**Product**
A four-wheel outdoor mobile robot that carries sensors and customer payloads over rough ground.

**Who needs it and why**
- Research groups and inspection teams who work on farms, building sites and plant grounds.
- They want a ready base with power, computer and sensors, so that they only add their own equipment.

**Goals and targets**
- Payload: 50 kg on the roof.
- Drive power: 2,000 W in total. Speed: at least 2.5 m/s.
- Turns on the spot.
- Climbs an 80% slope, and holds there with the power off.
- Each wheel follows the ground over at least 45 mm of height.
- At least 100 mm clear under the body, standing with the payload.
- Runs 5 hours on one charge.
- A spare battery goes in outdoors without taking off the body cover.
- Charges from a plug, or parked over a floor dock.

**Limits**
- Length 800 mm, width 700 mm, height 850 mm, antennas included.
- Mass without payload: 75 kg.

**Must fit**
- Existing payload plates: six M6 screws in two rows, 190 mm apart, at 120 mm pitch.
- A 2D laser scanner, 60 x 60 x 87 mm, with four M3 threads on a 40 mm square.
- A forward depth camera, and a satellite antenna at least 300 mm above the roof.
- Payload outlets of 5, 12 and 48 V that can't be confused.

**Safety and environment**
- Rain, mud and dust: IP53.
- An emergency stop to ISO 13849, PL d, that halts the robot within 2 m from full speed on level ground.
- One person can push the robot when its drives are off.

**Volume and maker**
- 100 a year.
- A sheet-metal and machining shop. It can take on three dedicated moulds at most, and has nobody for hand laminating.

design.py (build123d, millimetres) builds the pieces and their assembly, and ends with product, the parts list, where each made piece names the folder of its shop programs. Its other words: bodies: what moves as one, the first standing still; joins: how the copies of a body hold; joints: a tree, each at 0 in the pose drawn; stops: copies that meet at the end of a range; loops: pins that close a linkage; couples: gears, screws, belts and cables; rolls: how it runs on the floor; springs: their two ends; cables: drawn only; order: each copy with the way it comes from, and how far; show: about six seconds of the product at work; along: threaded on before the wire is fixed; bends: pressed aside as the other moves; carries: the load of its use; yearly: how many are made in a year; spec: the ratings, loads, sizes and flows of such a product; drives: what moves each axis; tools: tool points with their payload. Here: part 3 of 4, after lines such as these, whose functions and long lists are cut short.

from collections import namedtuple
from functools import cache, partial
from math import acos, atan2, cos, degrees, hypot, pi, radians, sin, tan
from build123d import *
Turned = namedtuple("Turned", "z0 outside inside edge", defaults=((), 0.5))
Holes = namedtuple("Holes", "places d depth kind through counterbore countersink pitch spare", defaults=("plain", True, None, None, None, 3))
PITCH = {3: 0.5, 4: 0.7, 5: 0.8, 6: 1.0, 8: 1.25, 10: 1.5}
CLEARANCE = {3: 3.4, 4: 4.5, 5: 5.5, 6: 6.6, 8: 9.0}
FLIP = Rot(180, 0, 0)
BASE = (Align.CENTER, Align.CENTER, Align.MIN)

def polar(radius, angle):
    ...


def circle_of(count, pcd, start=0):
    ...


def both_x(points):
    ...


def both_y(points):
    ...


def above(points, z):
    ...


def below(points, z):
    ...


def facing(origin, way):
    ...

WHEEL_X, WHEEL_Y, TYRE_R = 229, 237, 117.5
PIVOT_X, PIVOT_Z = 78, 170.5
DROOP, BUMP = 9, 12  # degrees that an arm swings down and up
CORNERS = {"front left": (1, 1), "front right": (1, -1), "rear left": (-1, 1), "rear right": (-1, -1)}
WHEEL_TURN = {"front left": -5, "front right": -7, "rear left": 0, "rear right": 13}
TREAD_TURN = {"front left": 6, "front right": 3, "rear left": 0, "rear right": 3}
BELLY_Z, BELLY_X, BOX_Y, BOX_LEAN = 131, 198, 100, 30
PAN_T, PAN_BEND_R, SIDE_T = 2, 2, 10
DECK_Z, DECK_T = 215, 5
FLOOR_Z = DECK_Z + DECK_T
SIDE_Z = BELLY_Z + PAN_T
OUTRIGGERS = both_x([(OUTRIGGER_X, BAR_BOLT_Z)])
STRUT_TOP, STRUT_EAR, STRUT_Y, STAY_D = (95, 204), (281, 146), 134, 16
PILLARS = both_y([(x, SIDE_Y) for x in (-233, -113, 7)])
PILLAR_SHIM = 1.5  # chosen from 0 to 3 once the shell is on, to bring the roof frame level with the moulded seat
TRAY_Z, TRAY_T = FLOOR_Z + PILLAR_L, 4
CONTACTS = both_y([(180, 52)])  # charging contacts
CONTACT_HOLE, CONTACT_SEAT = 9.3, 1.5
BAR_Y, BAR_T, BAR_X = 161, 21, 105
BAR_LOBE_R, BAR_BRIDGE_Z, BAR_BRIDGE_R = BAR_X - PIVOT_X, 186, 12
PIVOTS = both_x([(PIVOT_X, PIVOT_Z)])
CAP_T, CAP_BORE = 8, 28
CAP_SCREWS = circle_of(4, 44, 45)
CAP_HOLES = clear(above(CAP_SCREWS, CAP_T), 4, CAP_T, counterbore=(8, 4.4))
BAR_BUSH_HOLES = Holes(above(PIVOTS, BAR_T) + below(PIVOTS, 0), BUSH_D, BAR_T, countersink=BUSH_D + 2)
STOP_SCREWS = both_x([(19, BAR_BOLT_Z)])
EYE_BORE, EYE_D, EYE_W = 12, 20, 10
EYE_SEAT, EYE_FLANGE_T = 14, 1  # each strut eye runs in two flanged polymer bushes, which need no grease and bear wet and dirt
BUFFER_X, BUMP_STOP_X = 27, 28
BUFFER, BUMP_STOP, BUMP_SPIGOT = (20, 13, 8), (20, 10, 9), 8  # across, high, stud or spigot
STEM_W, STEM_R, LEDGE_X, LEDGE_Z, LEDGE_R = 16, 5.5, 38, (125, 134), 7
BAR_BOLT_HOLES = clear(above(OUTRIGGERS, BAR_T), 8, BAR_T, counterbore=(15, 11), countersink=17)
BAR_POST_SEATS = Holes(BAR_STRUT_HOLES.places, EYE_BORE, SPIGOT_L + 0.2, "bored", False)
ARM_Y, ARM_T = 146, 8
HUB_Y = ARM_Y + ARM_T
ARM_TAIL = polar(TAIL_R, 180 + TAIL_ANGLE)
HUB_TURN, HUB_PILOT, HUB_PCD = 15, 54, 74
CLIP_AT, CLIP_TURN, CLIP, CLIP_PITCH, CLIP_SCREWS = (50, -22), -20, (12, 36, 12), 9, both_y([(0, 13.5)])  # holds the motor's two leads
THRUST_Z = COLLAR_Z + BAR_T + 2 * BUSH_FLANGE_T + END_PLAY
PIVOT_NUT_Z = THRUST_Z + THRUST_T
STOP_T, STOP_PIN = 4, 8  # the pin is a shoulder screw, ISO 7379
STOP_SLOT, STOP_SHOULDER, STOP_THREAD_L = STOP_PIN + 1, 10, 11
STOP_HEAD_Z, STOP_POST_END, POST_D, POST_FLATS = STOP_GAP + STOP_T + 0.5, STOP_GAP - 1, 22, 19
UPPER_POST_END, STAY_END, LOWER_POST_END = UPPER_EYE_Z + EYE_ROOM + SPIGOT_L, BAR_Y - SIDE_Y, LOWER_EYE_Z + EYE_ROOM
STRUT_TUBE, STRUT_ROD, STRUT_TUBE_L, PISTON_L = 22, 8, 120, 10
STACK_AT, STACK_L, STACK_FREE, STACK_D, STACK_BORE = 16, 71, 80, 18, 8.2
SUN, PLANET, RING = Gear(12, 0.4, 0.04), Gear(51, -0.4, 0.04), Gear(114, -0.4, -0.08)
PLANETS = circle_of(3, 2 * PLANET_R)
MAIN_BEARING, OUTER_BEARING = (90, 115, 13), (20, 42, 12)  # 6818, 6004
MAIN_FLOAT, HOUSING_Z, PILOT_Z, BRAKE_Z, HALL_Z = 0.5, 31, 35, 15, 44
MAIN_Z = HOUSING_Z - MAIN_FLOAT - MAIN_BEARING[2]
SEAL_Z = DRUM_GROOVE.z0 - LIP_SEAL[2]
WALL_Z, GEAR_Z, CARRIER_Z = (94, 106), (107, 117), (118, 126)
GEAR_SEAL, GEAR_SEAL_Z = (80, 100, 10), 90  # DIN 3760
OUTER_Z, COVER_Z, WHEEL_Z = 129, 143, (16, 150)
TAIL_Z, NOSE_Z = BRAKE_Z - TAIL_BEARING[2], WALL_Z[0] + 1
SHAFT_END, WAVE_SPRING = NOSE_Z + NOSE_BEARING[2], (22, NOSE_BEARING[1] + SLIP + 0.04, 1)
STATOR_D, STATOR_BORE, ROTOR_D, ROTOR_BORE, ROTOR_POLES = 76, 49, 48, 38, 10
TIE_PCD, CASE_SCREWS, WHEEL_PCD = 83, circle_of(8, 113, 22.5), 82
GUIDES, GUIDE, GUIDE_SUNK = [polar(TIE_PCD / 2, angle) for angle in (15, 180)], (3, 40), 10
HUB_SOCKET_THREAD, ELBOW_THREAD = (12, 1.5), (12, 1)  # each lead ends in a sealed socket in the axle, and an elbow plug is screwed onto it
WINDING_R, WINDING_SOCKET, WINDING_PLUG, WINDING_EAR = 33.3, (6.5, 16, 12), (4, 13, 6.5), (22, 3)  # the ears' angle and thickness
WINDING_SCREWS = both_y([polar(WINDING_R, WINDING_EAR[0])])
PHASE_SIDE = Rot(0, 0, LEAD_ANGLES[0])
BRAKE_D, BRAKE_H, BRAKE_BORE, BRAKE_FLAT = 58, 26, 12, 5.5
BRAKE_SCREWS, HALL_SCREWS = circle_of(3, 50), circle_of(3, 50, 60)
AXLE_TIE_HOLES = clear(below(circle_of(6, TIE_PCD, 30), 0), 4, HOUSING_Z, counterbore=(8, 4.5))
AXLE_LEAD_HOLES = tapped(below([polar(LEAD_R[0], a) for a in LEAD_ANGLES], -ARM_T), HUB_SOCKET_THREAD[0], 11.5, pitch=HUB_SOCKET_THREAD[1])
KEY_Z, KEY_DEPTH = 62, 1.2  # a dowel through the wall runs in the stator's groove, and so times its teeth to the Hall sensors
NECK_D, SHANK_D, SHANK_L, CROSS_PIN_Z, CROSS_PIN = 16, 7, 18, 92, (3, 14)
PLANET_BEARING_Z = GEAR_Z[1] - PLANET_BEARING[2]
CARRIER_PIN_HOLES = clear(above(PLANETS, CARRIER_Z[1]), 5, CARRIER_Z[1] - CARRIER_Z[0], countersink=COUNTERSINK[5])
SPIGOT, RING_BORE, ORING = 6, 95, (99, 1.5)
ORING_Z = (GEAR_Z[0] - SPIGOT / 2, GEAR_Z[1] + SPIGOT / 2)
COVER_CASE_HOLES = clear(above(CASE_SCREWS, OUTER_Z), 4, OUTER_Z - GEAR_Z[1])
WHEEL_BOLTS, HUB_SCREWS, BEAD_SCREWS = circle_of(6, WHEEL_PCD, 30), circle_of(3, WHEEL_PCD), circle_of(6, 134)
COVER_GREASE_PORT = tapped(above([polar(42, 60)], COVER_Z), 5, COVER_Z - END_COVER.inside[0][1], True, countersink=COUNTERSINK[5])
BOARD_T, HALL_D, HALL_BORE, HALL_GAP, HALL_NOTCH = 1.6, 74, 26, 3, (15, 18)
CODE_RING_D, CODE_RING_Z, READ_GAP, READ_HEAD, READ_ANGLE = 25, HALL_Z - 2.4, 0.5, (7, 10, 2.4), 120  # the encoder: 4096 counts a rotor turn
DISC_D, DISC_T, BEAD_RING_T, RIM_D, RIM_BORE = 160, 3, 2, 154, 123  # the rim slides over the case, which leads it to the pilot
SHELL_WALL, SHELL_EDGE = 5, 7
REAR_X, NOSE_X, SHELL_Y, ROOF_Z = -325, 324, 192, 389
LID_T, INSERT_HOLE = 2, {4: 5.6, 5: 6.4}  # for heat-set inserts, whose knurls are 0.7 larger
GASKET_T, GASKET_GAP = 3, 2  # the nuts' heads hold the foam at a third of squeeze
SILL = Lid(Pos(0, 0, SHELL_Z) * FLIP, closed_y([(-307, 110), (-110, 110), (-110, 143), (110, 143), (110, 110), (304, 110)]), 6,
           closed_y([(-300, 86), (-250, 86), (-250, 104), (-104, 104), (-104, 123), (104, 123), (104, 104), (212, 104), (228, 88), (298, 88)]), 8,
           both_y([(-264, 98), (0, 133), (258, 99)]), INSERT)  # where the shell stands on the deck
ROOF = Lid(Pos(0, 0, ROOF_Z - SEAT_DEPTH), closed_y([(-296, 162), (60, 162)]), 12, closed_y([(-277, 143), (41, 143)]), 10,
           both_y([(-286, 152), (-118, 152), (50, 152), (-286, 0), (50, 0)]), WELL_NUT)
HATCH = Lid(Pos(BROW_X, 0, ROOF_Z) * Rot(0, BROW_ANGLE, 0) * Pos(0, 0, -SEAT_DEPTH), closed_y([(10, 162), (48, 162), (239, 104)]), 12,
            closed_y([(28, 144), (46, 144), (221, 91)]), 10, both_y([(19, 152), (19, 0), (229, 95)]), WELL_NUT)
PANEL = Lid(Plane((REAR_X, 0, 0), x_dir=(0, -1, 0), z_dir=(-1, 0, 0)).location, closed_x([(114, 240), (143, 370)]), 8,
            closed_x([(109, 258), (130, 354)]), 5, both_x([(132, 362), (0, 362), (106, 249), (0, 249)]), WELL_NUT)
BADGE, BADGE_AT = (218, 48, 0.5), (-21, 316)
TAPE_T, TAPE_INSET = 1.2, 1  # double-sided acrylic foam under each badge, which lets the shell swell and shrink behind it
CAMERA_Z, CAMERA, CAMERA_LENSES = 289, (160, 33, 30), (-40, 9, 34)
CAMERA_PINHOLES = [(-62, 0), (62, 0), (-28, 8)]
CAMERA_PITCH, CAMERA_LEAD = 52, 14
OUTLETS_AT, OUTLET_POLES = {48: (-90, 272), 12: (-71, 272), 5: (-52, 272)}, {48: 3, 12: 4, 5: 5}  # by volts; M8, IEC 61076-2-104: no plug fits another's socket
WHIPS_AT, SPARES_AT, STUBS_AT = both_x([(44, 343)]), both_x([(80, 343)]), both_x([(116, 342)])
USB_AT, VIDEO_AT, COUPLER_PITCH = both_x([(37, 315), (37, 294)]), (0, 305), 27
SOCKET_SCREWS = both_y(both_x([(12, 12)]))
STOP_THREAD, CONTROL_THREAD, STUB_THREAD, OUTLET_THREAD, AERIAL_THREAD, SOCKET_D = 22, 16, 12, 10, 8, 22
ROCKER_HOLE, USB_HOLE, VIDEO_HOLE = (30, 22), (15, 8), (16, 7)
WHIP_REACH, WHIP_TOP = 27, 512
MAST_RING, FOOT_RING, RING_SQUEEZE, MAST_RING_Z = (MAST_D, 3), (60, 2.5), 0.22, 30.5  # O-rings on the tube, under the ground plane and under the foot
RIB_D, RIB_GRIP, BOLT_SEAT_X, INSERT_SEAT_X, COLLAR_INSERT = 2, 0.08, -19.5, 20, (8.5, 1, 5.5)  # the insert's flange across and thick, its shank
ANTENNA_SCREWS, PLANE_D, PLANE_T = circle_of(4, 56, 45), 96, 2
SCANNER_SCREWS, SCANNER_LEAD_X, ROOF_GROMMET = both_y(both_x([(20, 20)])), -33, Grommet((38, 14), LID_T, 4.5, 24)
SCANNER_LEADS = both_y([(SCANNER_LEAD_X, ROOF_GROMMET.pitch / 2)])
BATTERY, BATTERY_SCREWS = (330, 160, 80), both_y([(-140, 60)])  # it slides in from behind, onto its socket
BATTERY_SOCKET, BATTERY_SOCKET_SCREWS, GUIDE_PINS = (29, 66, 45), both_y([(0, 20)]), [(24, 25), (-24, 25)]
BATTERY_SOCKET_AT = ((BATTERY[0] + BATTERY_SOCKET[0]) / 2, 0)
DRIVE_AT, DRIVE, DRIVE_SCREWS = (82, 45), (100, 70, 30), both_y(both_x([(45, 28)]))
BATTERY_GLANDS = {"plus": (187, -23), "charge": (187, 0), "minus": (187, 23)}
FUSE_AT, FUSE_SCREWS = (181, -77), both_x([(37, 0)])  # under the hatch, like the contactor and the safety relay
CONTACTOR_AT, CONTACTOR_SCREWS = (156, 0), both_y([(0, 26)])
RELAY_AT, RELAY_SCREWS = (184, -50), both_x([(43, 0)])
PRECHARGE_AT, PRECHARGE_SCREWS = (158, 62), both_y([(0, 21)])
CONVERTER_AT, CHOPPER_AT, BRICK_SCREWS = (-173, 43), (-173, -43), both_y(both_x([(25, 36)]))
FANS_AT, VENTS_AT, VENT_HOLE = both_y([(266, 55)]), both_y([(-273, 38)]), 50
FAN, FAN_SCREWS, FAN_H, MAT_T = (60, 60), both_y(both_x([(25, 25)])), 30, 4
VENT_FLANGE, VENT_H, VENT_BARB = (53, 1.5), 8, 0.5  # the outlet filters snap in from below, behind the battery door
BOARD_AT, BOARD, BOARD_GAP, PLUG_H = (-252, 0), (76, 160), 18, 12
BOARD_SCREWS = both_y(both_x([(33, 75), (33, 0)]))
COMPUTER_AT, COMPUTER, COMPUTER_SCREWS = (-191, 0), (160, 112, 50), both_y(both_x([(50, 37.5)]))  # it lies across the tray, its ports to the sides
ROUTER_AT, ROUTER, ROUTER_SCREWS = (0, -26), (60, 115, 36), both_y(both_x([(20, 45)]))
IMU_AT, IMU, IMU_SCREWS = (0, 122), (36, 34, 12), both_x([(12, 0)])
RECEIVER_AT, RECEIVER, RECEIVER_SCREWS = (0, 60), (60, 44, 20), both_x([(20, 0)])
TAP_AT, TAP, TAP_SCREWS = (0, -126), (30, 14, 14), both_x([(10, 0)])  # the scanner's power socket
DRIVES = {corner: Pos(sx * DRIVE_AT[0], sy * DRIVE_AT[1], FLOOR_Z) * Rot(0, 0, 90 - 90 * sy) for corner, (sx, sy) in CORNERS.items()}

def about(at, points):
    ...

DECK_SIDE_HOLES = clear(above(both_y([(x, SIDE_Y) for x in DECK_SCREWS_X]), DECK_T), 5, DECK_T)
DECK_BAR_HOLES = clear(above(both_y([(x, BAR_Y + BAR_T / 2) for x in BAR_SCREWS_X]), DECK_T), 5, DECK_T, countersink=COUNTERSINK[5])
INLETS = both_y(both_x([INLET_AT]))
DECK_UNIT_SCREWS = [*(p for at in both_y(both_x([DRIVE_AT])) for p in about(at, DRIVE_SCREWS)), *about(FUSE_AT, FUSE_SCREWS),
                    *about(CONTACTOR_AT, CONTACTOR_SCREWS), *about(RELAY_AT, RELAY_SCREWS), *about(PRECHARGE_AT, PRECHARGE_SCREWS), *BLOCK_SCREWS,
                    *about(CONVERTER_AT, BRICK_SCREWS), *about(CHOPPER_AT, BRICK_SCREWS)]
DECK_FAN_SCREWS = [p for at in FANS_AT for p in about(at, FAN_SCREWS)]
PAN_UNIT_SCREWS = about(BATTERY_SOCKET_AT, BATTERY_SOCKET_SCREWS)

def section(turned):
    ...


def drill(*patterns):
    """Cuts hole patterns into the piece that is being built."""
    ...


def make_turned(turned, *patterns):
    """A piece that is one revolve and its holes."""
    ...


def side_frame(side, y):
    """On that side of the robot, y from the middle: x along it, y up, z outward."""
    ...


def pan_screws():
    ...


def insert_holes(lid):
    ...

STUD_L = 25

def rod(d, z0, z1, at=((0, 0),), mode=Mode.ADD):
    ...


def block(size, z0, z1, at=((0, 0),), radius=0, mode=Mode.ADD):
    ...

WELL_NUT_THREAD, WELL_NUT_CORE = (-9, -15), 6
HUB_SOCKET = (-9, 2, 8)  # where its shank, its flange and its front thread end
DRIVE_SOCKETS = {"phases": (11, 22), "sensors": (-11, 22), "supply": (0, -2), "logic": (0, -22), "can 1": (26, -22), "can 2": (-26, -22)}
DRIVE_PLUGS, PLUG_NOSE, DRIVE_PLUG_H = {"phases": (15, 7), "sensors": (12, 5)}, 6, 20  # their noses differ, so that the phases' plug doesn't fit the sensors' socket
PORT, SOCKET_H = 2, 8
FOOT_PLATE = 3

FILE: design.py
def grille(z0, z1, top):
    """Slots from z0 to z1, the mat on them, and open air from there to the top."""
    for k in range(-3, 4):
        block((2 * (21 ** 2 - (6 * k) ** 2) ** 0.5, 4), z0, z1, [(0, 6 * k)], 1.5, Mode.SUBTRACT)
    rod(VENT_HOLE - 4, z1 + MAT_T, top, mode=Mode.SUBTRACT)


def make_outlet_filter():
    """z = 0 is the deck's underside. Two barbs, ramped both ways, hold it; it is prised out by its flange."""
    body, arm = VENT_HOLE - 0.6, VENT_HOLE / 2 - 1.5
    with BuildPart() as piece:
        revolve(section(Turned(-VENT_FLANGE[1], [(VENT_FLANGE[0], 0), (body, VENT_H)])), Axis.Z)
        grille(-VENT_FLANGE[1], 0, VENT_H)
        block((10, 4), 0, VENT_H, both_y([(0, body / 2 - 0.5)]), mode=Mode.SUBTRACT)
        with BuildSketch(Plane.YZ):
            barb = [(arm, 0), (arm + 1, 0), (arm + 1, DECK_T - 0.3), (VENT_HOLE / 2 + VENT_BARB, DECK_T + 0.7), (arm + 0.6, VENT_H), (arm, VENT_H)]
            for side in (1, -1):
                Polygon(*[(side * y, z) for y, z in barb][::side], align=None)
        extrude(amount=3, both=True)
    return piece.part


def make_filter_fan():
    """The frame stands on the deck, with its grille in the deck's hole and its mat above that; for the mat it is unscrewed through the hatch."""
    with BuildPart() as piece:
        block(FAN, 0, FAN_H, radius=5)
        rod(VENT_HOLE - 0.6, -DECK_T, 0)
        grille(-DECK_T, 0, FAN_H)
        rod(CLEARANCE[4], 0, FAN_H, FAN_SCREWS, Mode.SUBTRACT)
        rod(24, 2 * MAT_T, FAN_H - 1)
        with Locations((0, 0, FAN_H - 3)):
            with PolarLocations(17, 4, 45):
                Box(14, 3, 3)
    return piece.part


def make_camera():
    """z runs forward from its back."""
    with BuildPart() as piece:
        with BuildSketch():
            SlotOverall(*CAMERA[:2])
        extrude(amount=CAMERA[2])
        fillet(piece.edges().group_by(Axis.Z)[-1], 1)
        drill(Holes(above([(y, 0) for y in CAMERA_LENSES], CAMERA[2]), 7, 2, countersink=13), Holes(above(CAMERA_PINHOLES, CAMERA[2]), 1.5, 1),
              Holes(below(both_x([(CAMERA_PITCH / 2, 0)]), 0), 3, 8))
    return piece.part


SCANNER_RING_Z, SCANNER_LEAD_Z = (70, 81), 0


def make_scanner():
    with BuildPart() as piece:
        with BuildSketch() as base:
            Rectangle(60, 60)
            fillet(base.vertices(), 4)
        extrude(amount=20, taper=3)
        with BuildSketch(Plane.XY.offset(20)) as body:
            Rectangle(54, 54)
            chamfer(body.vertices(), 3)
        extrude(amount=22)
        chamfer(piece.edges().group_by(Axis.Z)[-1], 2.5)
        rod(7, 20, 42, both_y(both_x([(26.5, 26.5)])), Mode.SUBTRACT)  # flutes over the case's screws
        with Locations((0, 0, 42)):
            Cone(23.5, 21, SCANNER_RING_Z[0] - 42, align=BASE)
        revolve(section(Turned(SCANNER_RING_Z[0], [(42, SCANNER_RING_Z[1]), (61, 87)], (), 1.5)), Axis.Z)
        with Locations((0, 0, SCANNER_RING_Z[1])):
            with PolarLocations(31, 4):  # recesses in the cap's rim
                Box(8, 24, 4, align=BASE, mode=Mode.SUBTRACT)
        block((10, 10), 4, 15, [(x - 1, y) for x, y in SCANNER_LEADS], 2)
        rod(8, SCANNER_LEAD_Z, 4, SCANNER_LEADS)
        drill(Holes(below(SCANNER_SCREWS, 0), 3, 8))
    return piece.part


def make_scanner_guard():
    """A ring with four notches in its underside."""
    with BuildPart() as piece:
        revolve(section(Turned(SCANNER_RING_Z[0], [(64, SCANNER_RING_Z[1])], [(42, SCANNER_RING_Z[1])], 1.5)), Axis.Z)
        with Locations((0, 0, SCANNER_RING_Z[0])):
            with PolarLocations(31, 4):
                Box(12, 24, 2, align=BASE, mode=Mode.SUBTRACT)
    return piece.part


def make_satellite_antenna():
    with BuildPart() as piece:
        with BuildSketch() as base:
            Rectangle(55, 55)
            chamfer(base.vertices(), 7)
        extrude(amount=13)
        with BuildSketch(Plane.XY.offset(13)) as dome:
            Rectangle(51, 51)
            chamfer(dome.vertices(), 6.5)
        extrude(amount=9, taper=18)
        chamfer(piece.edges().group_by(Axis.Z)[-1], 1)
        drill(Holes(below(ANTENNA_SCREWS, 0), 3, 7))
    return piece.part


# Panel fittings: z = 0 is the panel's outer face.
FITTING_L, COUPLER_L, MOUNT_L, MOUNT_BOSS, OUTLET_L = 22, 24, 14, 6, 13


def make_aerial_mount():
    with BuildPart() as piece:
        block((COUPLER_PITCH + 8, 11), -LID_T - 7, -LID_T, radius=3)
        rod(AERIAL_THREAD, -MOUNT_L, MOUNT_BOSS)
        rod(3, -LID_T - 7, -LID_T, both_x([(COUPLER_PITCH / 2, 0)]), Mode.SUBTRACT)
    return piece.part


def make_aerial_cap():
    return make_turned(Turned(0, [(12, 9)], [(AERIAL_THREAD, MOUNT_BOSS + 1), (0, 9)]))


def make_rod_antenna():
    length = WHIP_TOP - WHIPS_AT[0][1]
    with BuildPart() as piece:
        revolve(section(Turned(0, [(12, WHIP_REACH)], [(AERIAL_THREAD, MOUNT_BOSS + 1), (0, WHIP_REACH)])), Axis.Z)
        with BuildSketch(Plane.XY.offset(WHIP_REACH)):
            seam = [(6.5, 16), (6, 16), (6, 17), (6.5, 17)]  # between knuckle and sheath
            Polygon((0, -8), (5, -8), (6.5, -6), *seam, (6.5, 70), (3.4, 112), (2.8, length - 2), (1.5, length), (0, length), align=None)
        revolve(axis=Axis((0, 0, WHIP_REACH), (0, 1, 0)))
    return piece.part


def make_stub_antenna():
    with BuildPart() as piece:
        with BuildSketch(Plane.XZ):
            with BuildLine():
                Polyline((2, 47), (0, 47), (0, -12), (STUB_THREAD / 2, -12), (STUB_THREAD / 2, 0), (15.5, 0), (15.5, 16))
                TangentArc((15.5, 16), (2, 47), tangent=(0, 1))
            make_face()
        revolve(axis=Axis.Z)
    return piece.part


def make_stop_button():
    return make_turned(Turned(-FITTING_L, [(20, -12), (STOP_THREAD, 0), (28, 5), (18, 13), (32, 24)], (), 1.5))


def control_body():
    revolve(section(Turned(-FITTING_L, [(14, -10), (CONTROL_THREAD, 0)])), Axis.Z)
    block((18, 18), 0, 4, radius=1.5)


def make_restart_button():
    with BuildPart() as piece:
        control_body()
        block((15, 15), 4, 7, radius=1)
    return piece.part


def make_selector():
    with BuildPart() as piece:
        control_body()
        rod(15, 4, 7)
        with Locations(Pos(0, 0, 7) * Rot(0, 0, 45)):
            Box(4, 15, 9, align=BASE)
    return piece.part


def make_main_switch():
    with BuildPart() as piece:
        block((36, 28), 0, 2.5, radius=2)
        block((ROCKER_HOLE[0] - 0.2, ROCKER_HOLE[1] - 0.2), -FITTING_L + 4, 0, radius=1.2)
        block((1, 6.3), -FITTING_L, -FITTING_L + 4, both_x([(5, 0)]))
        with BuildSketch(Plane.XZ):
            Polygon((-12, 2.5), (12, 2.5), (12, 8), (0, 4.5), (-12, 4), align=None)
            for side in (1, -1):
                edge = ROCKER_HOLE[0] / 2
                Polygon(*[(side * x, z) for x, z in ((edge - 1, -LID_T - 0.05), (edge - 1, -10), (edge + 0.5, -LID_T - 0.05))][::side], align=None)
        extrude(amount=8, both=True)
    return piece.part


def make_outlet(volts):
    with BuildPart() as piece:
        revolve(section(Turned(-OUTLET_L, [(OUTLET_THREAD, 0), (13, 2)], [(0, -3), (7, 2)], 0.3)), Axis.Z)
        rod(1, -7, -3, circle_of(OUTLET_POLES[volts], 3.4, 90), Mode.SUBTRACT)
    return piece.part


def socket_flange(cap):
    block((32, 32), 0, 3, radius=3)
    revolve(section(Turned(-FITTING_L, [(SOCKET_D, cap)], (), 1)), Axis.Z)
    rod(CLEARANCE[3], 0, 3, SOCKET_SCREWS, Mode.SUBTRACT)


def make_network_socket():
    with BuildPart() as piece:
        socket_flange(10)
    return piece.part


def make_charging_socket():
    """Its flap has a hinge on one side and a wire bail on the other."""
    with BuildPart() as piece:
        socket_flange(16)
        block((36, 12), 12, 15, radius=2)
        block((6, 16), 3, 15, both_x([(18, 0)]), 1)
        with BuildSketch(Plane.XY.offset(6)):
            with Locations((28, 0)):
                RectangleRounded(20, 16, 4)
                RectangleRounded(17, 13, 2.5, mode=Mode.SUBTRACT)
        extrude(amount=1.5)
        block((42, 12), 0, 3)
    return piece.part


def make_coupler(hole):
    with BuildPart() as piece:
        block((COUPLER_PITCH + 8, 9), -LID_T - 7, -LID_T, radius=3)
        block((18, 9), -COUPLER_L, -LID_T - 7, radius=1)
        block((hole[0] - 2.5, hole[1] - 3), -LID_T - 9, -LID_T, mode=Mode.SUBTRACT)
        rod(3, -LID_T - 7, -LID_T, both_x([(COUPLER_PITCH / 2, 0)]), Mode.SUBTRACT)
    return piece.part


# ================================================================ parts list

BRIGHT, POLISHED, BLACK, FLAKE = "aluminium", "stainless steel", "#2b2b2c paint", "black zinc flake"
MADE = {  # the side plates are clear-anodised
    "Side plate": ("aluminium 7075-T6", BRIGHT), "Belly pan": ("stainless steel 304", POLISHED), "Deck": ("aluminium 6061-T6", BLACK),
    "Battery door": ("stainless steel 304", POLISHED),
    "Pillar": ("aluminium 6061-T6", BRIGHT), "Tray": ("aluminium 6061-T6", BRIGHT), "Roof frame": ("aluminium 6061-T6", BRIGHT),
    "Charging contact": ("brass C360", "nickel"), "Contact bush": ("acetal (POM)", "black plastic"),
    "Pivot bar": ("aluminium 6061-T6", BRIGHT), "Outrigger": ("aluminium 6061-T6", BRIGHT), "Bearing cap": ("aluminium 6061-T6", BRIGHT),
    "Stop plate": ("structural steel S355", "#38383a paint"), "Arm": ("structural steel S355", BLACK),
    "Pivot pin": ("stainless steel 303", POLISHED), "Thrust washer": ("stainless steel 303", POLISHED), "Stop post": ("alloy steel 42CrMo4", "zinc steel"),
    "Upper strut post": ("alloy steel 42CrMo4", "nickel"), "Lower strut post": ("alloy steel 42CrMo4", "nickel"),
    "Strut stay": ("alloy steel 42CrMo4", "zinc steel"),
    "Axle": ("aluminium 6061-T6", BRIGHT), "Stator housing": ("aluminium 6061-T6", BRIGHT), "Rotor shaft": ("alloy steel 42CrMo4", "blackened steel"),
    "Sun pinion": ("case-hardening steel 16MnCr5", "steel"), "Planet": ("case-hardening steel 16MnCr5", "steel"),
    "Planet pin": ("alloy steel 42CrMo4", "blackened steel"), "Carrier": ("aluminium 7075-T6", BRIGHT), "Ring gear": ("alloy steel 42CrMo4", "zinc steel"),
    "Drum": ("aluminium 6061-T6", BRIGHT), "End cover": ("aluminium 6061-T6", BRIGHT),
    "Hall board": ("FR4", "green plastic"), "Power board": ("FR4", "green plastic"),
    "Tyre": ("rubber NR", "#353537 rubber"), "Tyre core": ("foam", "grey foam"), "Rim": ("aluminium 6061-T6", BRIGHT), "Wheel hub": ("aluminium 6061-T6", BRIGHT),
    "Wheel cover": ("aluminium 6061-T6", BRIGHT), "Bead ring": ("stainless steel 304", POLISHED),
    "Shell": ("PA6", "#3b3b3c paint"), "Roof plate": ("stainless steel 304", POLISHED), "Hatch": ("stainless steel 304", POLISHED),
    "Rear panel": ("stainless steel 304", POLISHED), "Badge": ("stainless steel 304", POLISHED),
    "Roof gasket": ("foam", "black foam"), "Hatch gasket": ("foam", "black foam"), "Panel gasket": ("foam", "black foam"),
    "Sill gasket": ("foam", "black foam"), "Camera gasket": ("foam", "black foam"),
    "Camera bracket": ("aluminium 5052-H32", BRIGHT), "Scanner bracket": ("structural steel S355", BLACK),
    "Mast foot": ("PA12", "#38383a plastic"), "Mast head": ("PA12", "#38383a plastic"),
    "Mast tube": ("aluminium 6063-T6", "#38383a paint"), "Ground plane": ("aluminium 6061-T6", BRIGHT), "Shelf": ("aluminium 6061-T6", BRIGHT),
    "Badge tape": ("foam", "black foam"),
}


def threads(d, points, z0, z1, male=False, pitch=None):
    return [{"male": male, "d": d, "pitch": pitch or PITCH[d], "from": [x, y, z0], "to": [x, y, z1]} for x, y in points]


def unit(name, grams, finish="black plastic", material="ABS", **more):
    return {"bought": name, "grams": grams, "finish": finish, "material": material, **more}


AXIS = [(0, 0)]
PATCH = " with nylon locking patch DIN 267-28"
STRUT = (f"oil-damped disc-spring strut {STRUT_ROD}/{STRUT_TUBE} with eyes {EYE_SEAT}: 26 nested pairs of DIN 2093 discs 18 x 8.2 x 1 and a 90 N helper wave spring "
         f"with stop sleeve, free length {STACK_FREE}, 365 N as fitted, 2670 N at full bump")
WELL = "closed-end EPDM well nut M4 for a 9 hole, flange 12 x 2, with brass thread"
BRAKE = "spring-applied holding brake 48 V 12 W 4 N m"
MOTOR = "frameless brushless servo motor 76 x 26, 48 V 500 W, 2.2 N m rated, 5.6 N m peak, with winding thermistor and pin header"
SCANNER = "2D laser scanner UTM-30LX 12 V 8 W"
HUB_LEADS = [("Elbow", "Motor socket", "3 poles 20 A, 40 A peak, and 2 signal poles"), ("Sensor elbow", "Sensor socket", "9 poles 1.5 A")]
BOUGHT = {
    "Stator": unit(MOTOR, 440, "copper", "steel"), "Rotor": unit(MOTOR, 160, "steel", "steel"),
    "Brake": unit(BRAKE, 370, "blackened steel", "steel", threads=threads(3, HALL_SCREWS, BRAKE_H, BRAKE_H - 8)),
    "Brake disc": unit(BRAKE, 60, "steel", "steel"),
    "Code ring": unit(f"encoder code ring {NECK_D} x {CODE_RING_D}", 8, "copper", "aluminium"),
    "Read head": unit("inductive incremental encoder read head, board-mounted, 5 V 0.1 W, 4096 counts a turn", 1, material="FR4"),
    "Lip seal": unit("rotary shaft seal DIN 3760 AS 100 x 115 x 9", 45, "black rubber", "rubber NBR"),
    "Gear seal": unit("rotary shaft seal DIN 3760 AS 80 x 100 x 10", 45, "black rubber", "rubber NBR"),
    "Retaining ring": unit("snap ring for a 115 bore, 1.4 thick", 16, "blackened steel", "spring steel", flexible=True),
    "Circlip": unit("circlip DIN 472 42 x 1.75", 5, "blackened steel", "spring steel", flexible=True),
    "Strut tube": unit(STRUT, 140, "black paint", "steel"), "Strut rod": unit(STRUT, 85, "blackened steel", "steel"),
    "Strut spring": unit(STRUT, 90, "blackened steel", "spring steel"),
    "Buffer": unit("rubber buffer 20 x 13 with stud M5x8", 9, "black rubber", "rubber NR", threads=threads(5, AXIS, 0, -BUFFER[2], True)),
    "Bump stop": unit("push-in polyurethane buffer 20 x 10, 90 Shore A, spigot 8", 4, "black rubber", "TPU"),
    "Strut bush": unit("flanged self-lubricating polymer plain bush ISO 3547, 12 x 14 x 6, flange 20 x 1, 80 MPa", 0.6, "dark grey plastic", "PA6-GF30"),
    "Shoulder screw": unit("shoulder screw ISO 7379 8 x 10, M6, 12.9" + PATCH, 11, FLAKE, "steel", threads=threads(6, AXIS, -STOP_SHOULDER, -STOP_SHOULDER - STOP_THREAD_L, True)),
    "Cable clip": unit("twin cable clamp, two halves, for 6 to 7.5", 4, material="PA6"),
    **{name: unit(f"low right-angle plug with screw collar M12x1, moulded onto its lead, keyed, IP67, {poles}", 12, material="PA6",
                  threads=threads(ELBOW_THREAD[0], AXIS, HUB_SOCKET[1], HUB_SOCKET[2] + 0.5, pitch=ELBOW_THREAD[1])) for name, _, poles in HUB_LEADS},
    **{name: unit(f"panel socket M12x1 with O-ring and flying leads, mounting M12x1.5, keyed, IP67, {poles}", 9, "blackened steel", "brass",
                  threads=threads(HUB_SOCKET_THREAD[0], AXIS, 0, HUB_SOCKET[0], True, HUB_SOCKET_THREAD[1])
                  + threads(ELBOW_THREAD[0], AXIS, *HUB_SOCKET[1:], True, ELBOW_THREAD[1])) for _, name, poles in HUB_LEADS},
    "Stator socket": unit("blind-mate socket with floating contacts, 3 poles 30 A and 2 signal poles", 3, material="PBT-GF30"),
    "Motor plug": unit("keyed plug, 3 poles 40 A and 2 signal poles", 8, material="PA6"), "Sensor plug": unit("keyed plug, 9 poles 2 A", 5, "grey plastic", "PA6"),
    "Battery": unit("slide-in LiFePO4 battery pack 48 V 15 Ah, IP65, with protection board, thermistor and diode-blocked charging poles", 9000, "dark blue plastic", threads=threads(5, BATTERY_SCREWS, 0, 9)),
    "Battery socket": unit("blind-mate battery socket, sealed, 2 poles 75 A and 4 poles 20 A", 90, material="PA6", threads=threads(5, BATTERY_SOCKET_SCREWS, 0, 10)),
    "Servo drive": unit("CANopen servo drive 48 V, 12 A rated, 30 A peak, with keyed 40 A plugs, encoder and thermistor inputs, brake output with a supply of its own, logic supply and two-channel safe torque off", 300, BRIGHT, "aluminium"),
    "Safety relay": unit("configurable two-channel safety relay 12 V 3 W, ISO 13849 PL d, with cross-fault detection, monitored reset, feedback loop, hold-to-run input, "
                         "and contacts 60 V 3 A delayed by 1 s", 170, "yellow plastic", "PA6"),
    "Precharge unit": unit("precharge relay with 47 ohm resistor and voltage monitor, coil 12 V 1 W", 60),
    "Brake chopper": unit("brake chopper with 2 ohm resistor and thermal fuse, shunts the 48 V rail above 59 V, 30 A peak", 280, BRIGHT, "aluminium"),
    "Filter fan": unit("filter fan 60 x 60, IP54, 12 V 3 W", 85), "Outlet filter": unit("snap-in vent grille with filter mat for a 50 hole, IP54", 9),
    "Scanner socket": unit("keyed two-pole socket 5 A", 8, material="PA6", threads=threads(3, TAP_SCREWS, 0, 9)),
    "Fuse holder": unit("four-way fuse holder 80 V with 50 A, 20 A, 10 A and 2 A fuses", 100),
    "Contactor": unit("sealed DC contactor 100 A with mirror contact, coil 12 V 5 W", 190),
    "Distribution block": unit("two-pole distribution block 100 A", 160, "grey plastic"),
    "Converter": unit("DC converter 48 V to 12 V 100 W", 280, BRIGHT, "aluminium"),
    "Computer": unit("fanless computer 12 V 45 W with CAN port", 1400, "dark grey paint", "aluminium", threads=threads(4, COMPUTER_SCREWS, 0, 9)),
    "Router": unit("cellular and Wi-Fi router 12 V 10 W", 460, BRIGHT, "aluminium", threads=threads(4, ROUTER_SCREWS, 0, 9)),
    "Inertial unit": unit("inertial measurement unit, USB 5 V 0.3 W", 20, "red paint", "aluminium", threads=threads(3, IMU_SCREWS, 0, 9)),
    "Satellite receiver": unit("GNSS receiver, USB 5 V 1 W", 70, BLACK, "aluminium", threads=threads(3, RECEIVER_SCREWS, 0, 9)),
    "Depth camera": unit("colour and depth camera, USB 5 V 2.4 W", 300, "#323234 plastic", threads=threads(3, both_x([(CAMERA_PITCH / 2, 0)]), 0, 8)),
    "Scanner": unit(SCANNER, 350, "#343436 plastic", "PC", threads=threads(3, SCANNER_SCREWS, 0, 8)),
    "Scanner guard": unit(SCANNER, 20, "#e8701a plastic", "PC"),
    "Satellite antenna": unit("GNSS patch antenna with base gasket, IP67", 170, "#38383a plastic", "ASA", threads=threads(3, ANTENNA_SCREWS, 0, 7)),
    "Rod antenna": unit("Wi-Fi rod antenna M8x1", 25, "#303032 plastic", "ASA", threads=threads(AERIAL_THREAD, AXIS, 0, MOUNT_BOSS + 1, pitch=1)),
    "Aerial cap": unit("sealing cap M8x1", 1, material="PA6", threads=threads(AERIAL_THREAD, AXIS, 0, MOUNT_BOSS + 1, pitch=1)),
    "Aerial mount": unit("coaxial flange bulkhead M8x1, sealed, IP67", 12, "nickel", "brass",
                         threads=threads(AERIAL_THREAD, AXIS, 0, MOUNT_BOSS, True, 1) + threads(3, both_x([(COUPLER_PITCH / 2, 0)]), -LID_T, -LID_T - 7)),
    "Stub antenna": unit("cellular stub antenna M12x1.25", 45, material="ASA", threads=threads(STUB_THREAD, AXIS, 0, -12, True, 1.25)),
    "Stop button": unit("emergency stop button 22 mm, latching, two normally closed contacts, 24 V 3 A, IP65", 35, "red plastic", "PA6", threads=threads(STOP_THREAD, AXIS, 0, -12, True, 1)),
    "Restart button": unit("push button switch 16 mm 24 V 3 A, IP65", 10, "#58c868 plastic", "PA6", threads=threads(CONTROL_THREAD, AXIS, 0, -10, True, 1)),
    "Selector": unit("three-position selector switch 16 mm, spring return to the middle from both sides, 24 V 3 A, IP65", 12, "#14703c plastic", "PA6", threads=threads(CONTROL_THREAD, AXIS, 0, -10, True, 1)),
    "Main switch": unit("snap-in rocker switch 30 x 22, 60 V 16 A, IP65", 18, material="PA6"),
    **{f"Outlet {volts} V": unit(f"M8 panel socket, {poles} poles, keyed, 3 A, IP67, mounting M10x1", 6, "nickel", "brass", threads=threads(OUTLET_THREAD, AXIS, 0, -OUTLET_L, True, 1))
       for volts, poles in OUTLET_POLES.items()},
    "Network socket": unit("RJ45 flange socket with cap, IP67", 25, material="PA6"),
    "Charging socket": unit("charging flange socket 60 V 16 A with flap, IP65", 30, "light grey plastic", "PC"),
    "USB socket": unit("USB panel socket with moulded lead, sealed, IP67 unmated", 12, threads=threads(3, both_x([(COUPLER_PITCH / 2, 0)]), -LID_T, -LID_T - 7)),
    "Video socket": unit("HDMI panel socket with moulded lead, sealed, IP67 unmated", 12, threads=threads(3, both_x([(COUPLER_PITCH / 2, 0)]), -LID_T, -LID_T - 7)),
    "Lock ring M22": unit("lock nut M22x1", 3, material="PA6", threads=threads(STOP_THREAD, AXIS, 0, 4, pitch=1)),
    "Lock ring M16": unit("lock nut M16x1", 2, material="PA6", threads=threads(CONTROL_THREAD, AXIS, 0, 4, pitch=1)),
    "Lock ring M10": unit("lock nut M10x1", 2, "nickel", "brass", threads=threads(OUTLET_THREAD, AXIS, 0, 4, pitch=1)),
    "Thin nut M16": {"bought": "ISO4035 M16x1.5"}, "Thin nut M12": {"bought": "ISO4035 M12x1.25"}, "Washer M12": {"bought": "ISO7089 M12"},
    "Nut M6": {"bought": "ISO4032 M6"}, "Lock nut M3": {"bought": "ISO10511 M3"}, "Washer M16": {"bought": "ISO7089 M16"},
    "Washer M10": {"bought": "ISO7089 M10 hardened 300 HV", "finish": FLAKE},
    "Large washer M8": unit("large washer ISO 7093 8.4 x 24 x 2", 6, "steel", "steel"),
    "Large washer M6": unit("large washer ISO 7093 6.4 x 18 x 1.6", 3, POLISHED, "stainless steel"),
    "Large washer M4": unit("large washer ISO 7093 4.3 x 12 x 1", 0.8, POLISHED, "stainless steel"),
    "Sealing washer M6": unit("bonded sealing washer 6.7 x 11 x 1", 0.4, POLISHED, "stainless steel"),
    "Sealing washer M5": unit("bonded sealing washer 5.3 x 10 x 1", 0.3, POLISHED, "stainless steel"),
    "Sealing washer M4": unit("bonded sealing washer 4.3 x 9 x 1", 0.3, POLISHED, "stainless steel"),
    "Sealing washer M3": unit("bonded sealing washer 3.6 x 7.5 x 1", 0.2, POLISHED, "stainless steel"),
    "Pillar shim": unit(f"shim washer 6.4 x 14 x {PILLAR_SHIM}, from a set in steps of 0.25", 1.4, POLISHED, "stainless steel"),
    "Insulating washer": unit("nylon washer 6.4 x 18 x 1.6", 0.4, "white plastic", "PA6"),

    "Stud": unit(f"threaded stud DIN 976 M6x{STUD_L}", 4, POLISHED, "stainless steel", threads=threads(6, AXIS, 0, STUD_L, True)),
    "Shim": unit("shim ring DIN 988 10 x 16 x 1", 1, "steel", "steel"),
    "Short spacer": unit("spacer 3.2 x 6 x 3", 0.1, "white plastic", "PA6"), "Long spacer": unit(f"spacer 3.2 x 6 x {BOARD_GAP}", 0.4, "white plastic", "PA6"),
    "Pivot bush": unit("flanged wrapped plain bush ISO 3547, 25 x 28 x 11.5, PTFE-lined bronze", 15, "bronze", "bronze"),
    "Spring pin": unit("slotted spring pin ISO 8752 3 x 14", 0.5, "blackened steel", "spring steel"),
    "Wave spring": unit("overlap-type bearing preload wave spring that clings in a 28 bore, 22 x 28 x 0.3, 3 high when free, 60 N at 1", 0.6, "blackened steel", "spring steel"),
    "Grommet": unit("slit grommet for two cables, slot 38 x 14", 3, "black rubber", "rubber EPDM"),
    "Deck grommet": unit("slit grommet for two cables, slot 28 x 18", 4, "black rubber", "rubber EPDM"),
    "Well nut": unit(WELL, 1.2, "black rubber", "rubber EPDM"), "Well nut thread": unit(WELL, 0.8, "brass", "brass", threads=threads(4, AXIS, *WELL_NUT_THREAD)),
    "Insert M4": unit("headed heat-set insert M4, knurl 6.3 for a 5.6 hole, head 8 x 2", 1.3, "brass", "brass", threads=threads(4, AXIS, GASKET_GAP, -SHELL_WALL)),
    "Long insert": unit("heat-set insert M4, 8 long, knurl 6.3 for a 5.6 hole", 1, "brass", "brass", threads=threads(4, AXIS, 0, -8)),
    "Insert M5": unit("headed heat-set insert M5, knurl 7.1 for a 6.4 hole, head 8.5 x 1", 1.1, "brass", "brass", threads=threads(5, AXIS, COLLAR_INSERT[1], -COLLAR_INSERT[2])),
    "Dowel": {"bought": "ISO2338 3x8"}, "Guide dowel": {"bought": f"ISO2338 {GUIDE[0]}x{GUIDE[1]}"}, "Gland": {"bought": "GLAND M12"},
    **{name: {"bought": f"ORING {bore}x{cord}", "material": rubber}
       for name, (bore, cord), rubber in (("O ring", ORING, "rubber NBR"), ("Mast ring", MAST_RING, "rubber EPDM"), ("Foot ring", FOOT_RING, "rubber EPDM"))},
}
for ring, grams in (("inner", 100), ("outer", 180)):
    BOUGHT[f"Main bearing {ring} ring"] = unit("sealed ball bearing 6818-2RS C3 90 x 115 x 13", grams, "steel", "steel")
    for name, code in (("Outer", 6004), ("Tail", 6900), ("Nose", 6001), ("Planet", 6200)):  # all 2RS, with C3 clearance
        BOUGHT[f"{name} bearing {ring} ring"] = {"bought": f"BEARING {code}"}
# Bright screws are A2-70, black ones 12.9 in zinc flake (ISO 10683) unless noted. They are bought with a locking patch, which does no harm to ABS or PC;
# only those of the lids are plain, as a patch would spin their rubber well nuts.
SCREW_KINDS = {"Cap screw": "ISO4762", "Black screw": "ISO4762", "Button screw": "ISO7380", "Countersunk screw": "ISO10642", "Hexagon bolt": "ISO4017"}

# ================================================================ assembly, step by step

places, bodies = {}, {"chassis": []}
joins, joints, couples, loops, stops, springs, bends, drives, order = ([] for _ in range(9))
HERE, UP, DOWN = Location(), [0, 0, 1], [0, 0, -1]


def spot(place, *point):
    return list((place * Pos(*point)).position)


def way(place, *direction):
    return list((place * Pos(*(direction or UP))).position - place.position)


def copy(piece, place, body="chassis"):
    places.setdefault(piece, []).append(place)
    bodies.setdefault(body, []).append(f"{piece}-{len(places[piece])}")
    return bodies[body][-1]


class Bench:
    """The steps in which the robot, or a group that is built aside, goes together."""

    def __init__(self, group=None):
        self.group, self.steps = group, []

    def step(self, names, comes=None, travel=0, **more):
        self.steps.append({"put": names, **({"from": comes, "travel": travel} if comes else {}), **more})
        return names

    def put(self, piece, place, comes=None, travel=0, body="chassis", **more):
        return self.step([copy(piece, place, body)], comes, travel, **more)[0]

    def put_all(self, piece, spots, travel, body="chassis", side=1):
        """Each comes along its own z; those that come the same way share a step."""
        names, by_way = [copy(piece, place, body) for place in spots], {}
        for name, place in zip(names, spots):
            by_way.setdefault(tuple(round(side * v, 6) + 0 for v in way(place)), []).append(name)
        for comes, some in by_way.items():
            self.step(some, list(comes), travel)
        return names

    def screws(self, kind, d, length, spots, body="chassis", lock=PATCH, finish=None):
        name = f"{kind} M{d}x{length}"
        BOUGHT[name] = {"bought": f"{SCREW_KINDS[kind]} M{d}x{length}{lock}", "finish": finish or (FLAKE if kind == "Black screw" else POLISHED)}
        return self.put_all(name, spots, length + 10, body)

    def bearing(self, name, place, inner_body, outer_body, comes, travel):
        return self.step([copy(f"{name} bearing inner ring", place, inner_body), copy(f"{name} bearing outer ring", place, outer_body)], comes, travel)

    def take(self, other, comes=None, travel=0, **more):
        order.append({"group": other.group, "steps": other.steps})
        self.step([f"@{other.group}"], comes, travel, **more)


def on(frame, spots):
    return [frame * place for place in spots]


def hinge(name, base, moves, place, **more):
    joints.append({"name": name, "type": "hinge", "on": base, "moves": moves, "at": spot(place, 0, 0, 0), "axis": way(place), **more})


def hub_frame(corner):
    sx, sy = CORNERS[corner]
    along, up = polar(1, HUB_TURN)
    return Plane((sx * WHEEL_X, sy * HUB_Y, TYRE_R), x_dir=(sx * along, 0, up), z_dir=(0, sy, 0)).location


def hub_motor(corner):
    """Stator and carrier stand still on the arm; sun and planets turn the ring gear, and with it the case."""
    arm, wheel, rotor = (f"{corner} {link}" for link in ("arm", "wheel", "rotor"))
    hub, turn = hub_frame(corner), WHEEL_TURN[corner]
    out, inward = way(hub), way(hub, *DOWN)
    case_at, rotor_at = hub * Rot(0, 0, turn), hub * Rot(0, 0, -turn * RING.teeth / SUN.teeth)
    at = lambda z: hub * Pos(0, 0, z)

    spindle = Bench(rotor)
    shaft = spindle.put("Rotor shaft", rotor_at, body=rotor)
    magnets = spindle.put("Rotor", rotor_at, inward, 80, rotor)
    code = spindle.put("Code ring", rotor_at, inward, 45, rotor)
    sun = spindle.put("Sun pinion", rotor_at, out, 30, rotor)
    pin = spindle.put_all("Spring pin", [rotor_at * facing((-CROSS_PIN[1] / 2, 0, CROSS_PIN_Z), (1, 0, 0))], 35, rotor)[0]
    nose = spindle.bearing("Nose", at(NOSE_Z), rotor, arm, out, 30)

    shell = Bench(f"{corner} stator")
    housing = shell.put("Stator housing", hub, body=arm)
    key = shell.put_all("Dowel", [hub * facing((STATOR_D / 2 - KEY_DEPTH, 0, KEY_Z), (1, 0, 0))], 15, arm)[0]
    wave = shell.put("Wave spring", at(SHAFT_END), inward, 80, arm)
    stator = shell.put("Stator", hub, inward, 80, arm)

    sensors = Bench(f"{corner} sensors")
    board = sensors.put("Hall board", at(HALL_Z + BOARD_T) * FLIP, body=arm)
    reader = sensors.put("Read head", hub * Rot(0, 0, READ_ANGLE), inward, 10, arm)

    barrel = Bench(f"{corner} drum")
    drum = barrel.put("Drum", case_at, body=wheel)
    main = barrel.bearing("Main", at(MAIN_Z), arm, wheel, inward, 30)
    barrel.put("Retaining ring", case_at, inward, 20, wheel)
    seal = barrel.put("Lip seal", at(SEAL_Z), inward, 20, wheel)
    gear_seal = barrel.put("Gear seal", at(GEAR_SEAL_Z), out, 25, wheel)

    motor = Bench(f"{corner} motor")
    axle = motor.put("Axle", hub, body=arm)
    tail = motor.bearing("Tail", at(TAIL_Z), rotor, arm, out, 15)
    guides = motor.put_all("Guide dowel", on(hub, above(GUIDES, HOUSING_Z - GUIDE_SUNK)), 20, arm)
    for (_, name, _), place in zip(HUB_LEADS, AXLE_LEAD_HOLES.places):  # their leads are laid in the open slots
        motor.put_all(name, [hub * place], 15, arm)
    motor.put("Stator socket", at(PILOT_Z) * PHASE_SIDE, out, 15, arm)
    motor.screws("Cap screw", 3, 10, on(hub * PHASE_SIDE, above(WINDING_SCREWS, PILOT_Z + WINDING_EAR[1])), arm)
    motor.step([copy("Brake", at(BRAKE_Z), arm), copy("Brake disc", rotor_at * Pos(0, 0, BRAKE_Z), rotor)], out, 15)
    motor.screws("Cap screw", 3, 30, on(hub, above(BRAKE_SCREWS, BRAKE_Z + BRAKE_H - 3.5)), arm)
    motor.put_all("Short spacer", on(hub, above(HALL_SCREWS, HALL_Z - HALL_GAP)), 10, arm)
    motor.take(sensors, out, 10)
    motor.screws("Button screw", 3, 10, on(hub, above(HALL_SCREWS, HALL_Z + BOARD_T)), arm)
    motor.take(spindle, out, 45)
    motor.take(shell, out, 110)
    motor.screws("Cap screw", 4, 35, on(hub, below(circle_of(6, TIE_PCD, 30), AXLE_TIE_HOLES.counterbore[1])), arm)
    motor.take(barrel, out, 120)
    hinge(wheel, arm, wheel, hub)
    hinge(rotor, arm, rotor, hub)
    planets = []
    for k, centre in enumerate(PLANETS):
        body, seat = f"{corner} planet {k + 1}", hub * Pos(*centre)
        stage = Bench(body)
        gear = stage.put("Planet", seat * Rot(0, 0, 120 * k + (turn - 120 * k) * RING.teeth / PLANET.teeth), body=body)
        rings = stage.bearing("Planet", seat * Pos(0, 0, PLANET_BEARING_Z), arm, body, out, 15)
        motor.put("Planet pin", seat, out, 25, arm)
        motor.take(stage, out, 25)
        motor.put("Shim", seat * Pos(0, 0, GEAR_Z[1]), out, 15, arm)
        joins.append([rings[1], gear, "press"])
        hinge(body, arm, body, seat)
        planets.append((body, gear))
    motor.put("Carrier", hub, out, 15, arm)
    motor.screws("Countersunk screw", 5, 30, on(hub, CARRIER_PIN_HOLES.places), arm)
    annulus = Bench(f"{corner} ring gear")
    ring = annulus.put("Ring gear", case_at, body=wheel)
    for z, comes in zip(ORING_Z, (inward, out)):
        annulus.put("O ring", at(z), comes, 10, wheel)
    motor.take(annulus, out, 50)
    lid = Bench(f"{corner} end cover")  # it takes its bearing on the press, and then slides onto the carrier's stub
    cover = lid.put("End cover", case_at, body=wheel)
    outer = lid.bearing("Outer", at(OUTER_Z), arm, wheel, out, 25)
    lid.put("Circlip", case_at, out, 15, wheel)
    motor.take(lid, out, 35)
    motor.screws("Cap screw", 4, 30, on(case_at, COVER_CASE_HOLES.places), wheel)
    motor.put("Large washer M8", at(OUTER_Z + OUTER_BEARING[2]), out, 10, arm)
    motor.screws("Button screw", 8, 12, [at(OUTER_Z + OUTER_BEARING[2] + 2)], arm)
    motor.screws("Countersunk screw", 5, 16, on(case_at, COVER_GREASE_PORT.places), wheel)

    joins.extend([[magnets, shaft, "glue"], [stator, housing, "glue"], [sun, shaft, "glue"], [pin, shaft, "press"], [wave, housing, "press"],
                  [key, housing, "press"], [code, shaft, "glue"], [reader, board, "solder"], [nose[0], shaft, "press"], [tail[1], axle, "press"], [seal, drum, "press"]])
    joins.extend([[gear_seal, drum, "press"], *([dowel, axle, "press"] for dowel in guides)])
    joins.extend([[main[1], drum, "press"], [outer[1], cover, "press"]])  # both with retaining compound as well
    couples.extend({"follows": body, "drive": wheel, "ratio": RING.teeth / PLANET.teeth, "between": [gear, ring]} for body, gear in planets)
    couples.append({"follows": rotor, "drive": planets[0][0], "ratio": -PLANET.teeth / SUN.teeth, "between": [sun, planets[0][1]]})
    drives.append({"joint": wheel, "by": [stator, magnets], "rated": 20, "peak": 50, "speed": 1460, "brake": True})
    return motor


def arm_frame(corner):
    """One arm serves all four corners, either face outward."""
    sx, sy = CORNERS[corner]
    return Plane((sx * PIVOT_X, sy * (ARM_Y + ARM_T / 2), PIVOT_Z), x_dir=(sx, 0, 0), z_dir=(0, -sx, 0)).location


def clip_frame(corner):
    sx, sy = CORNERS[corner]
    return arm_frame(corner) * Pos(*CLIP_AT) * Rot(0, 0, CLIP_TURN) * Rot(90 - 90 * sx * sy, 0, 0) * Pos(0, 0, ARM_T / 2)


def swing_arm(corner):
    """The arm with its pin, posts and motor."""
    sx, sy = CORNERS[corner]
    body, hub = f"{corner} arm", hub_frame(corner)
    out, inward = [0, sy, 0], [0, -sy, 0]
    face = lambda x, z, y, toward=out: Plane((sx * x, sy * y, z), x_dir=(1, 0, 0), z_dir=toward).location
    pin_at, tail = face(PIVOT_X, PIVOT_Z, HUB_Y), face(PIVOT_X + ARM_TAIL[0], PIVOT_Z + ARM_TAIL[1], HUB_Y)
    bench = Bench(body)
    bench.put("Arm", arm_frame(corner) * Pos(0, 0, -ARM_T / 2), body=body)
    bench.put("Pivot pin", pin_at, out, 30, body)
    post = bench.put("Stop post", tail, out, 30, body)
    for at, size, washer in ((pin_at, 16, 3), (tail, 12, 2.5)):
        bench.put(f"Washer M{size}", at * Pos(0, 0, -ARM_T) * FLIP, inward, 20, body)
        bench.put(f"Thin nut M{size}", at * Pos(0, 0, -ARM_T - washer) * FLIP, inward, 20, body)
    bench.put("Lower strut post", face(*STRUT_EAR, ARM_Y, inward), inward, 25, body)
    bench.take(hub_motor(corner), out, 20)
    bench.screws("Button screw", 6, 20, on(hub, below(circle_of(6, HUB_PCD), -ARM_T)), body)
    for (name, _, _), place in zip(HUB_LEADS, AXLE_LEAD_HOLES.places):
        bench.put_all(name, [hub * place], 20, body)
    bench.put("Cable clip", clip_frame(corner), inward, 15, body)
    bench.screws("Black screw", 4, 20, on(clip_frame(corner), above(CLIP_SCREWS, CLIP[2])), body)
    return bench, post, tail


def side_unit(sy):
    """A pivot bar with its two arms, struts and their stops."""
    frame, out, inward = side_frame(sy, BAR_Y), [0, sy, 0], [0, -sy, 0]
    bench = Bench("left side" if sy > 0 else "right side")
    bar = bench.put("Pivot bar", frame)
    for piece, holes in (("Pivot bush", BAR_BUSH_HOLES), ("Upper strut post", BAR_POST_SEATS)):
        joins.extend([name, bar, "press"] for name in bench.put_all(piece, on(frame, holes.places), 20))
    limits = []
    for corner, (sx, _) in (item for item in CORNERS.items() if item[1][1] == sy):
        arm, tube, piston = (f"{corner} {link}" for link in ("arm", "strut", "strut rod"))
        face = lambda point, y, toward=out: Plane((sx * point[0], sy * y, point[1]), x_dir=(1, 0, 0), z_dir=toward).location
        pivot = face(PIVOTS[0], HUB_Y)
        buffer = bench.put("Buffer", face((BUFFER_X, BAR_BRIDGE_Z), BAR_Y + BAR_T / 2, DOWN), path=[[0, 0, -10], [0, sy * 30, 0]])
        pad = bench.put("Bump stop", face((BUMP_STOP_X, LEDGE_Z[1]), BAR_Y + BAR_T / 2, UP), path=[[0, 0, 10], [0, sy * 30, 0]])
        joins.append([pad, bar, "press"])
        swing, post, tail = swing_arm(corner)
        bench.take(swing, inward, 170)
        bench.put("Thrust washer", pivot * Pos(0, 0, THRUST_Z), out, 20, arm)
        bench.put("Thin nut M12", pivot * Pos(0, 0, PIVOT_NUT_Z), out, 20, arm)
        cap = face(PIVOTS[0], BAR_Y + BAR_T)
        bench.put("Bearing cap", cap, out, 20)
        bench.screws("Cap screw", 4, 12, on(cap, above(CAP_SCREWS, CAP_T - CAP_HOLES.counterbore[1])))
        eyes = [Vector(sx * x, sy * STRUT_Y, z) for x, z in (STRUT_TOP, STRUT_EAR)]
        ends = [Plane(eye, x_dir=eyes[1] - eyes[0], z_dir=(0, -sx, 0)).location for eye in eyes]
        damper = Bench(tube)
        strut = damper.step([copy("Strut tube", ends[0], tube), copy("Strut rod", ends[1], piston),
                             copy("Strut spring", ends[0] * facing((STACK_AT, 0, 0), (1, 0, 0)), tube)])
        for end, name, body in zip(ends, strut, (tube, piston)):
            faces = on(end, above(AXIS, EYE_W / 2) + below(AXIS, -EYE_W / 2))
            joins.extend([bush, name, "press"] for bush in damper.put_all("Strut bush", faces, 15, body))
        bench.take(damper, inward, 25)
        post_end = face(STRUT_EAR, ARM_Y - LOWER_POST_END, inward)
        bench.put("Large washer M6", post_end, inward, 10, arm)
        bench.screws("Black screw", 6, 12, [post_end * Pos(0, 0, 1.6)], arm, finish="black stainless steel")  # A4-70: the nickel post would eat zinc
        limits.append((arm, tail))
        hinge(arm, "chassis", arm, face(PIVOTS[0], HUB_Y, [0, -sx, 0]), range=[-DROOP, BUMP], holds_by="load")  # the ground pushes it up, the strut back
        hinge(tube, "chassis", tube, ends[0])
        joints.append({"name": piston, "type": "slide", "on": tube, "moves": piston, "at": list(eyes[0]), "axis": way(ends[0], 1, 0, 0), "range": [-9, 7]})
        loops.append({"between": [piston, arm], "at": list(eyes[1]), "axis": out})
        springs.append({"copy": strut[2], "from": [tube, spot(ends[0], STACK_AT, 0, 0)], "to": [piston, spot(ends[0], STACK_AT + STACK_L, 0, 0)]})
        bends.extend([[buffer, post], [pad, post]])
    plate = bench.put("Stop plate", frame * Pos(0, 0, BAR_T), out, 20)
    bench.screws("Black screw", 5, 16, on(frame, above(STOP_SCREWS, BAR_T + STOP_T)))
    for arm, tail in limits:
        pin = bench.put("Shoulder screw", tail * Pos(0, 0, STOP_HEAD_Z), out, 30, arm)
        stops.extend({"joint": arm, "at": end, "between": [pin, plate]} for end in (-DROOP, BUMP))
    return bench


def wheel(corner):
    sx, sy = CORNERS[corner]
    body, at = f"{corner} wheel", hub_frame(corner) * Rot(0, 0, WHEEL_TURN[corner])
    out, inward = [0, sy, 0], [0, -sy, 0]
    middle = Plane((sx * WHEEL_X, sy * WHEEL_Y, TYRE_R), x_dir=(1, 0, 0), z_dir=(0, 1, 0)).location * Rot(0, 0, TREAD_TURN[corner])
    bench = Bench(body)
    bench.put("Rim", at, body=body)
    moulding = Bench(f"{corner} tyre")
    core = moulding.put("Tyre core", middle, body=body)
    tyre = moulding.put("Tyre", middle, out, 150, body)
    bench.take(moulding, out, 150)
    bench.put("Bead ring", at * Pos(0, 0, WHEEL_Z[0] - BEAD_RING_T), inward, 15, body)
    bench.screws("Button screw", 4, 10, on(at, below(BEAD_SCREWS, WHEEL_Z[0] - BEAD_RING_T)), body)
    face = Bench(f"{corner} wheel face")
    face.put("Wheel hub", at, body=body)
    face.put("Wheel cover", at * Pos(0, 0, WHEEL_Z[1]), out, 15, body)
    face.screws("Button screw", 4, 8, on(at, above(HUB_SCREWS, WHEEL_Z[1] + DISC_T)), body)
    bench.take(face, out, 25)
    bench.screws("Button screw", 4, 10, on(at, above(BEAD_SCREWS, WHEEL_Z[1] + DISC_T)), body)
    robot.take(bench, out, 150)
    robot.screws("Hexagon bolt", 5, 20, on(at, above(WHEEL_BOLTS, WHEEL_Z[1] + DISC_T)), body)
    return [body, tyre, core]


# The deck is the base: pillars on top, side plates and pivot bars underneath.
robot = Bench()
deck = robot.put("Deck", Pos(0, 0, DECK_Z))
robot.put_all("Pillar", above(PILLARS, FLOOR_Z), 20)
robot.screws("Countersunk screw", 6, 16, below(PILLARS, DECK_Z))
for side in (1, -1):
    robot.put("Side plate", side_frame(side, BOX_Y - SIDE_T), DOWN, 30)
robot.screws("Cap screw", 5, 16, on(Pos(0, 0, DECK_Z), DECK_SIDE_HOLES.places))
robot.put_all("Gland", above(BATTERY_GLANDS.values(), FLOOR_Z), 20)
joins += [[name, deck, "press"] for name in robot.put_all("Deck grommet", above(INLETS, DECK_Z), 20)]
for side in (1, -1):
    wall, bar = side_frame(side, BOX_Y), side_frame(side, BAR_Y)
    robot.put_all("Outrigger", on(wall, above(OUTRIGGERS, 0)), 30)
    robot.put_all("Washer M10", on(wall, below(OUTRIGGERS, -SIDE_T)), 10)
    robot.screws("Button screw", 10, 30, on(wall, below(OUTRIGGERS, -SIDE_T - 2)), lock=" class 10.9" + PATCH, finish=FLAKE)  # the battery slides past their low heads
    robot.take(side_unit(side), [0, side, 0], 90)
    robot.screws("Cap screw", 8, 25, on(bar, above(OUTRIGGERS, BAR_T - BAR_BOLT_HOLES.counterbore[1])))
    robot.put_all("Strut stay", on(bar, BAR_POST_SEATS.places), 50)
    robot.screws("Black screw", 8, 80, on(bar, below(both_x([STRUT_TOP]), -STAY_END)))
robot.screws("Countersunk screw", 5, 16, on(Pos(0, 0, DECK_Z), DECK_BAR_HOLES.places))

# Power parts on the deck, which spreads their heat.
FUSE, CONTACTOR, RELAY, PRECHARGE, BLOCK, CONVERTER, CHOPPER = (Pos(*at, FLOOR_Z) for at in (FUSE_AT, CONTACTOR_AT, RELAY_AT, PRECHARGE_AT, (0, 0), CONVERTER_AT, CHOPPER_AT))
POWER_BOARD = Pos(*BOARD_AT, FLOOR_Z + BOARD_GAP)
servos = robot.put_all("Servo drive", list(DRIVES.values()), 90)
for kind, name in zip(DRIVE_PLUGS, ("Motor plug", "Sensor plug")):
    plugs = robot.put_all(name, [drive * Pos(*DRIVE_SOCKETS[kind], DRIVE[2] + SOCKET_H) for drive in DRIVES.values()], 90)
    joins += [[plug, servo, "press"] for plug, servo in zip(plugs, servos)]
for name, place in (("Fuse holder", FUSE), ("Contactor", CONTACTOR), ("Safety relay", RELAY), ("Precharge unit", PRECHARGE), ("Distribution block", BLOCK),
                    ("Converter", CONVERTER), ("Brake chopper", CHOPPER)):
    robot.put(name, place, UP, 90)
robot.screws("Cap screw", 4, 8, above(DECK_UNIT_SCREWS, FLOOR_Z + FOOT_PLATE))
robot.put_all("Filter fan", above(FANS_AT, FLOOR_Z), 40)
robot.screws("Cap screw", 4, 35, above(DECK_FAN_SCREWS, FLOOR_Z + FAN_H))
robot.put_all("Long spacer", above(about(BOARD_AT, BOARD_SCREWS), FLOOR_Z), 20)
robot.put("Power board", POWER_BOARD, UP, 90)
robot.screws("Button screw", 3, 25, on(POWER_BOARD, above(BOARD_SCREWS, BOARD_T)))

# The belly pan, with the charging contacts and the battery's socket.
SOCKET = Pos(*BATTERY_SOCKET_AT, SIDE_Z)
pan = Bench("belly")
pan.put("Belly pan", HERE)
pan.put_all("Contact bush", above(CONTACTS, BELLY_Z), 10, side=-1)
pan.put_all("Charging contact", above(CONTACTS, BELLY_Z - CONTACT_SEAT), 30, side=-1)
pan.put_all("Insulating washer", above(CONTACTS, SIDE_Z), 25)
for k in range(2):  # the lead's ring terminal lies between the two nuts
    pan.put_all("Nut M6", above(CONTACTS, SIDE_Z + 1.6 + 5.2 * k), 25)
pan.put("Battery socket", SOCKET, UP, 90)
pan.screws("Button screw", 5, 10, below(PAN_UNIT_SCREWS, BELLY_Z))
robot.take(pan, DOWN, 170)
robot.screws("Button screw", 4, 10, pan_screws())

# The shell, with its inserts, gaskets and badges, is lowered over all this, and screwed from below.
cover = Bench("shell")
shell = cover.put("Shell", HERE)
joins += [[name, shell, "press"] for name in cover.put_all("Insert M4", insert_holes(SILL).places, 10)]  # all brass inserts are melted in, not pressed cold
for place in (place for lid in (ROOF, HATCH, PANEL) for place in insert_holes(lid).places):
    joins.append([cover.step([copy("Well nut", place), copy("Well nut thread", place)], way(place), 25)[0], shell, "press"])
for lid, gasket in ((ROOF, "Roof gasket"), (HATCH, "Hatch gasket"), (PANEL, "Panel gasket"), (SILL, "Sill gasket")):
    joins.append([cover.put(gasket, lid.frame, way(lid.frame), 10), shell, "glue"])
for side in (1, -1):
    flank = side_frame(side, SHELL_Y) * Pos(-side * BADGE_AT[0], BADGE_AT[1])
    tape = cover.put("Badge tape", flank, way(flank), 10)
    joins += [[tape, shell, "glue"], [cover.put("Badge", flank * Pos(0, 0, TAPE_T), way(flank), 10), tape, "glue"]]
robot.take(cover, UP, 180)
robot.put_all("Large washer M4", below(SILL.screws, DECK_Z), 10)
robot.screws("Button screw", 4, 12, below(SILL.screws, DECK_Z - 1))

# The loaded tray and shelf go in through the roof opening, and are clamped between the lower and the upper pillars.
TRAY_TOP = TRAY_Z + TRAY_T
PC, MODEM, INERTIAL, SATELLITE, TAP_PLACE = (Pos(*at, TRAY_TOP) for at in (COMPUTER_AT, ROUTER_AT, IMU_AT, RECEIVER_AT, TAP_AT))
PC = PC * Rot(0, 0, 90)
tray = Bench("tray")
tray.put("Tray", Pos(0, 0, TRAY_Z))
tray.put("Computer", PC, UP, 60)
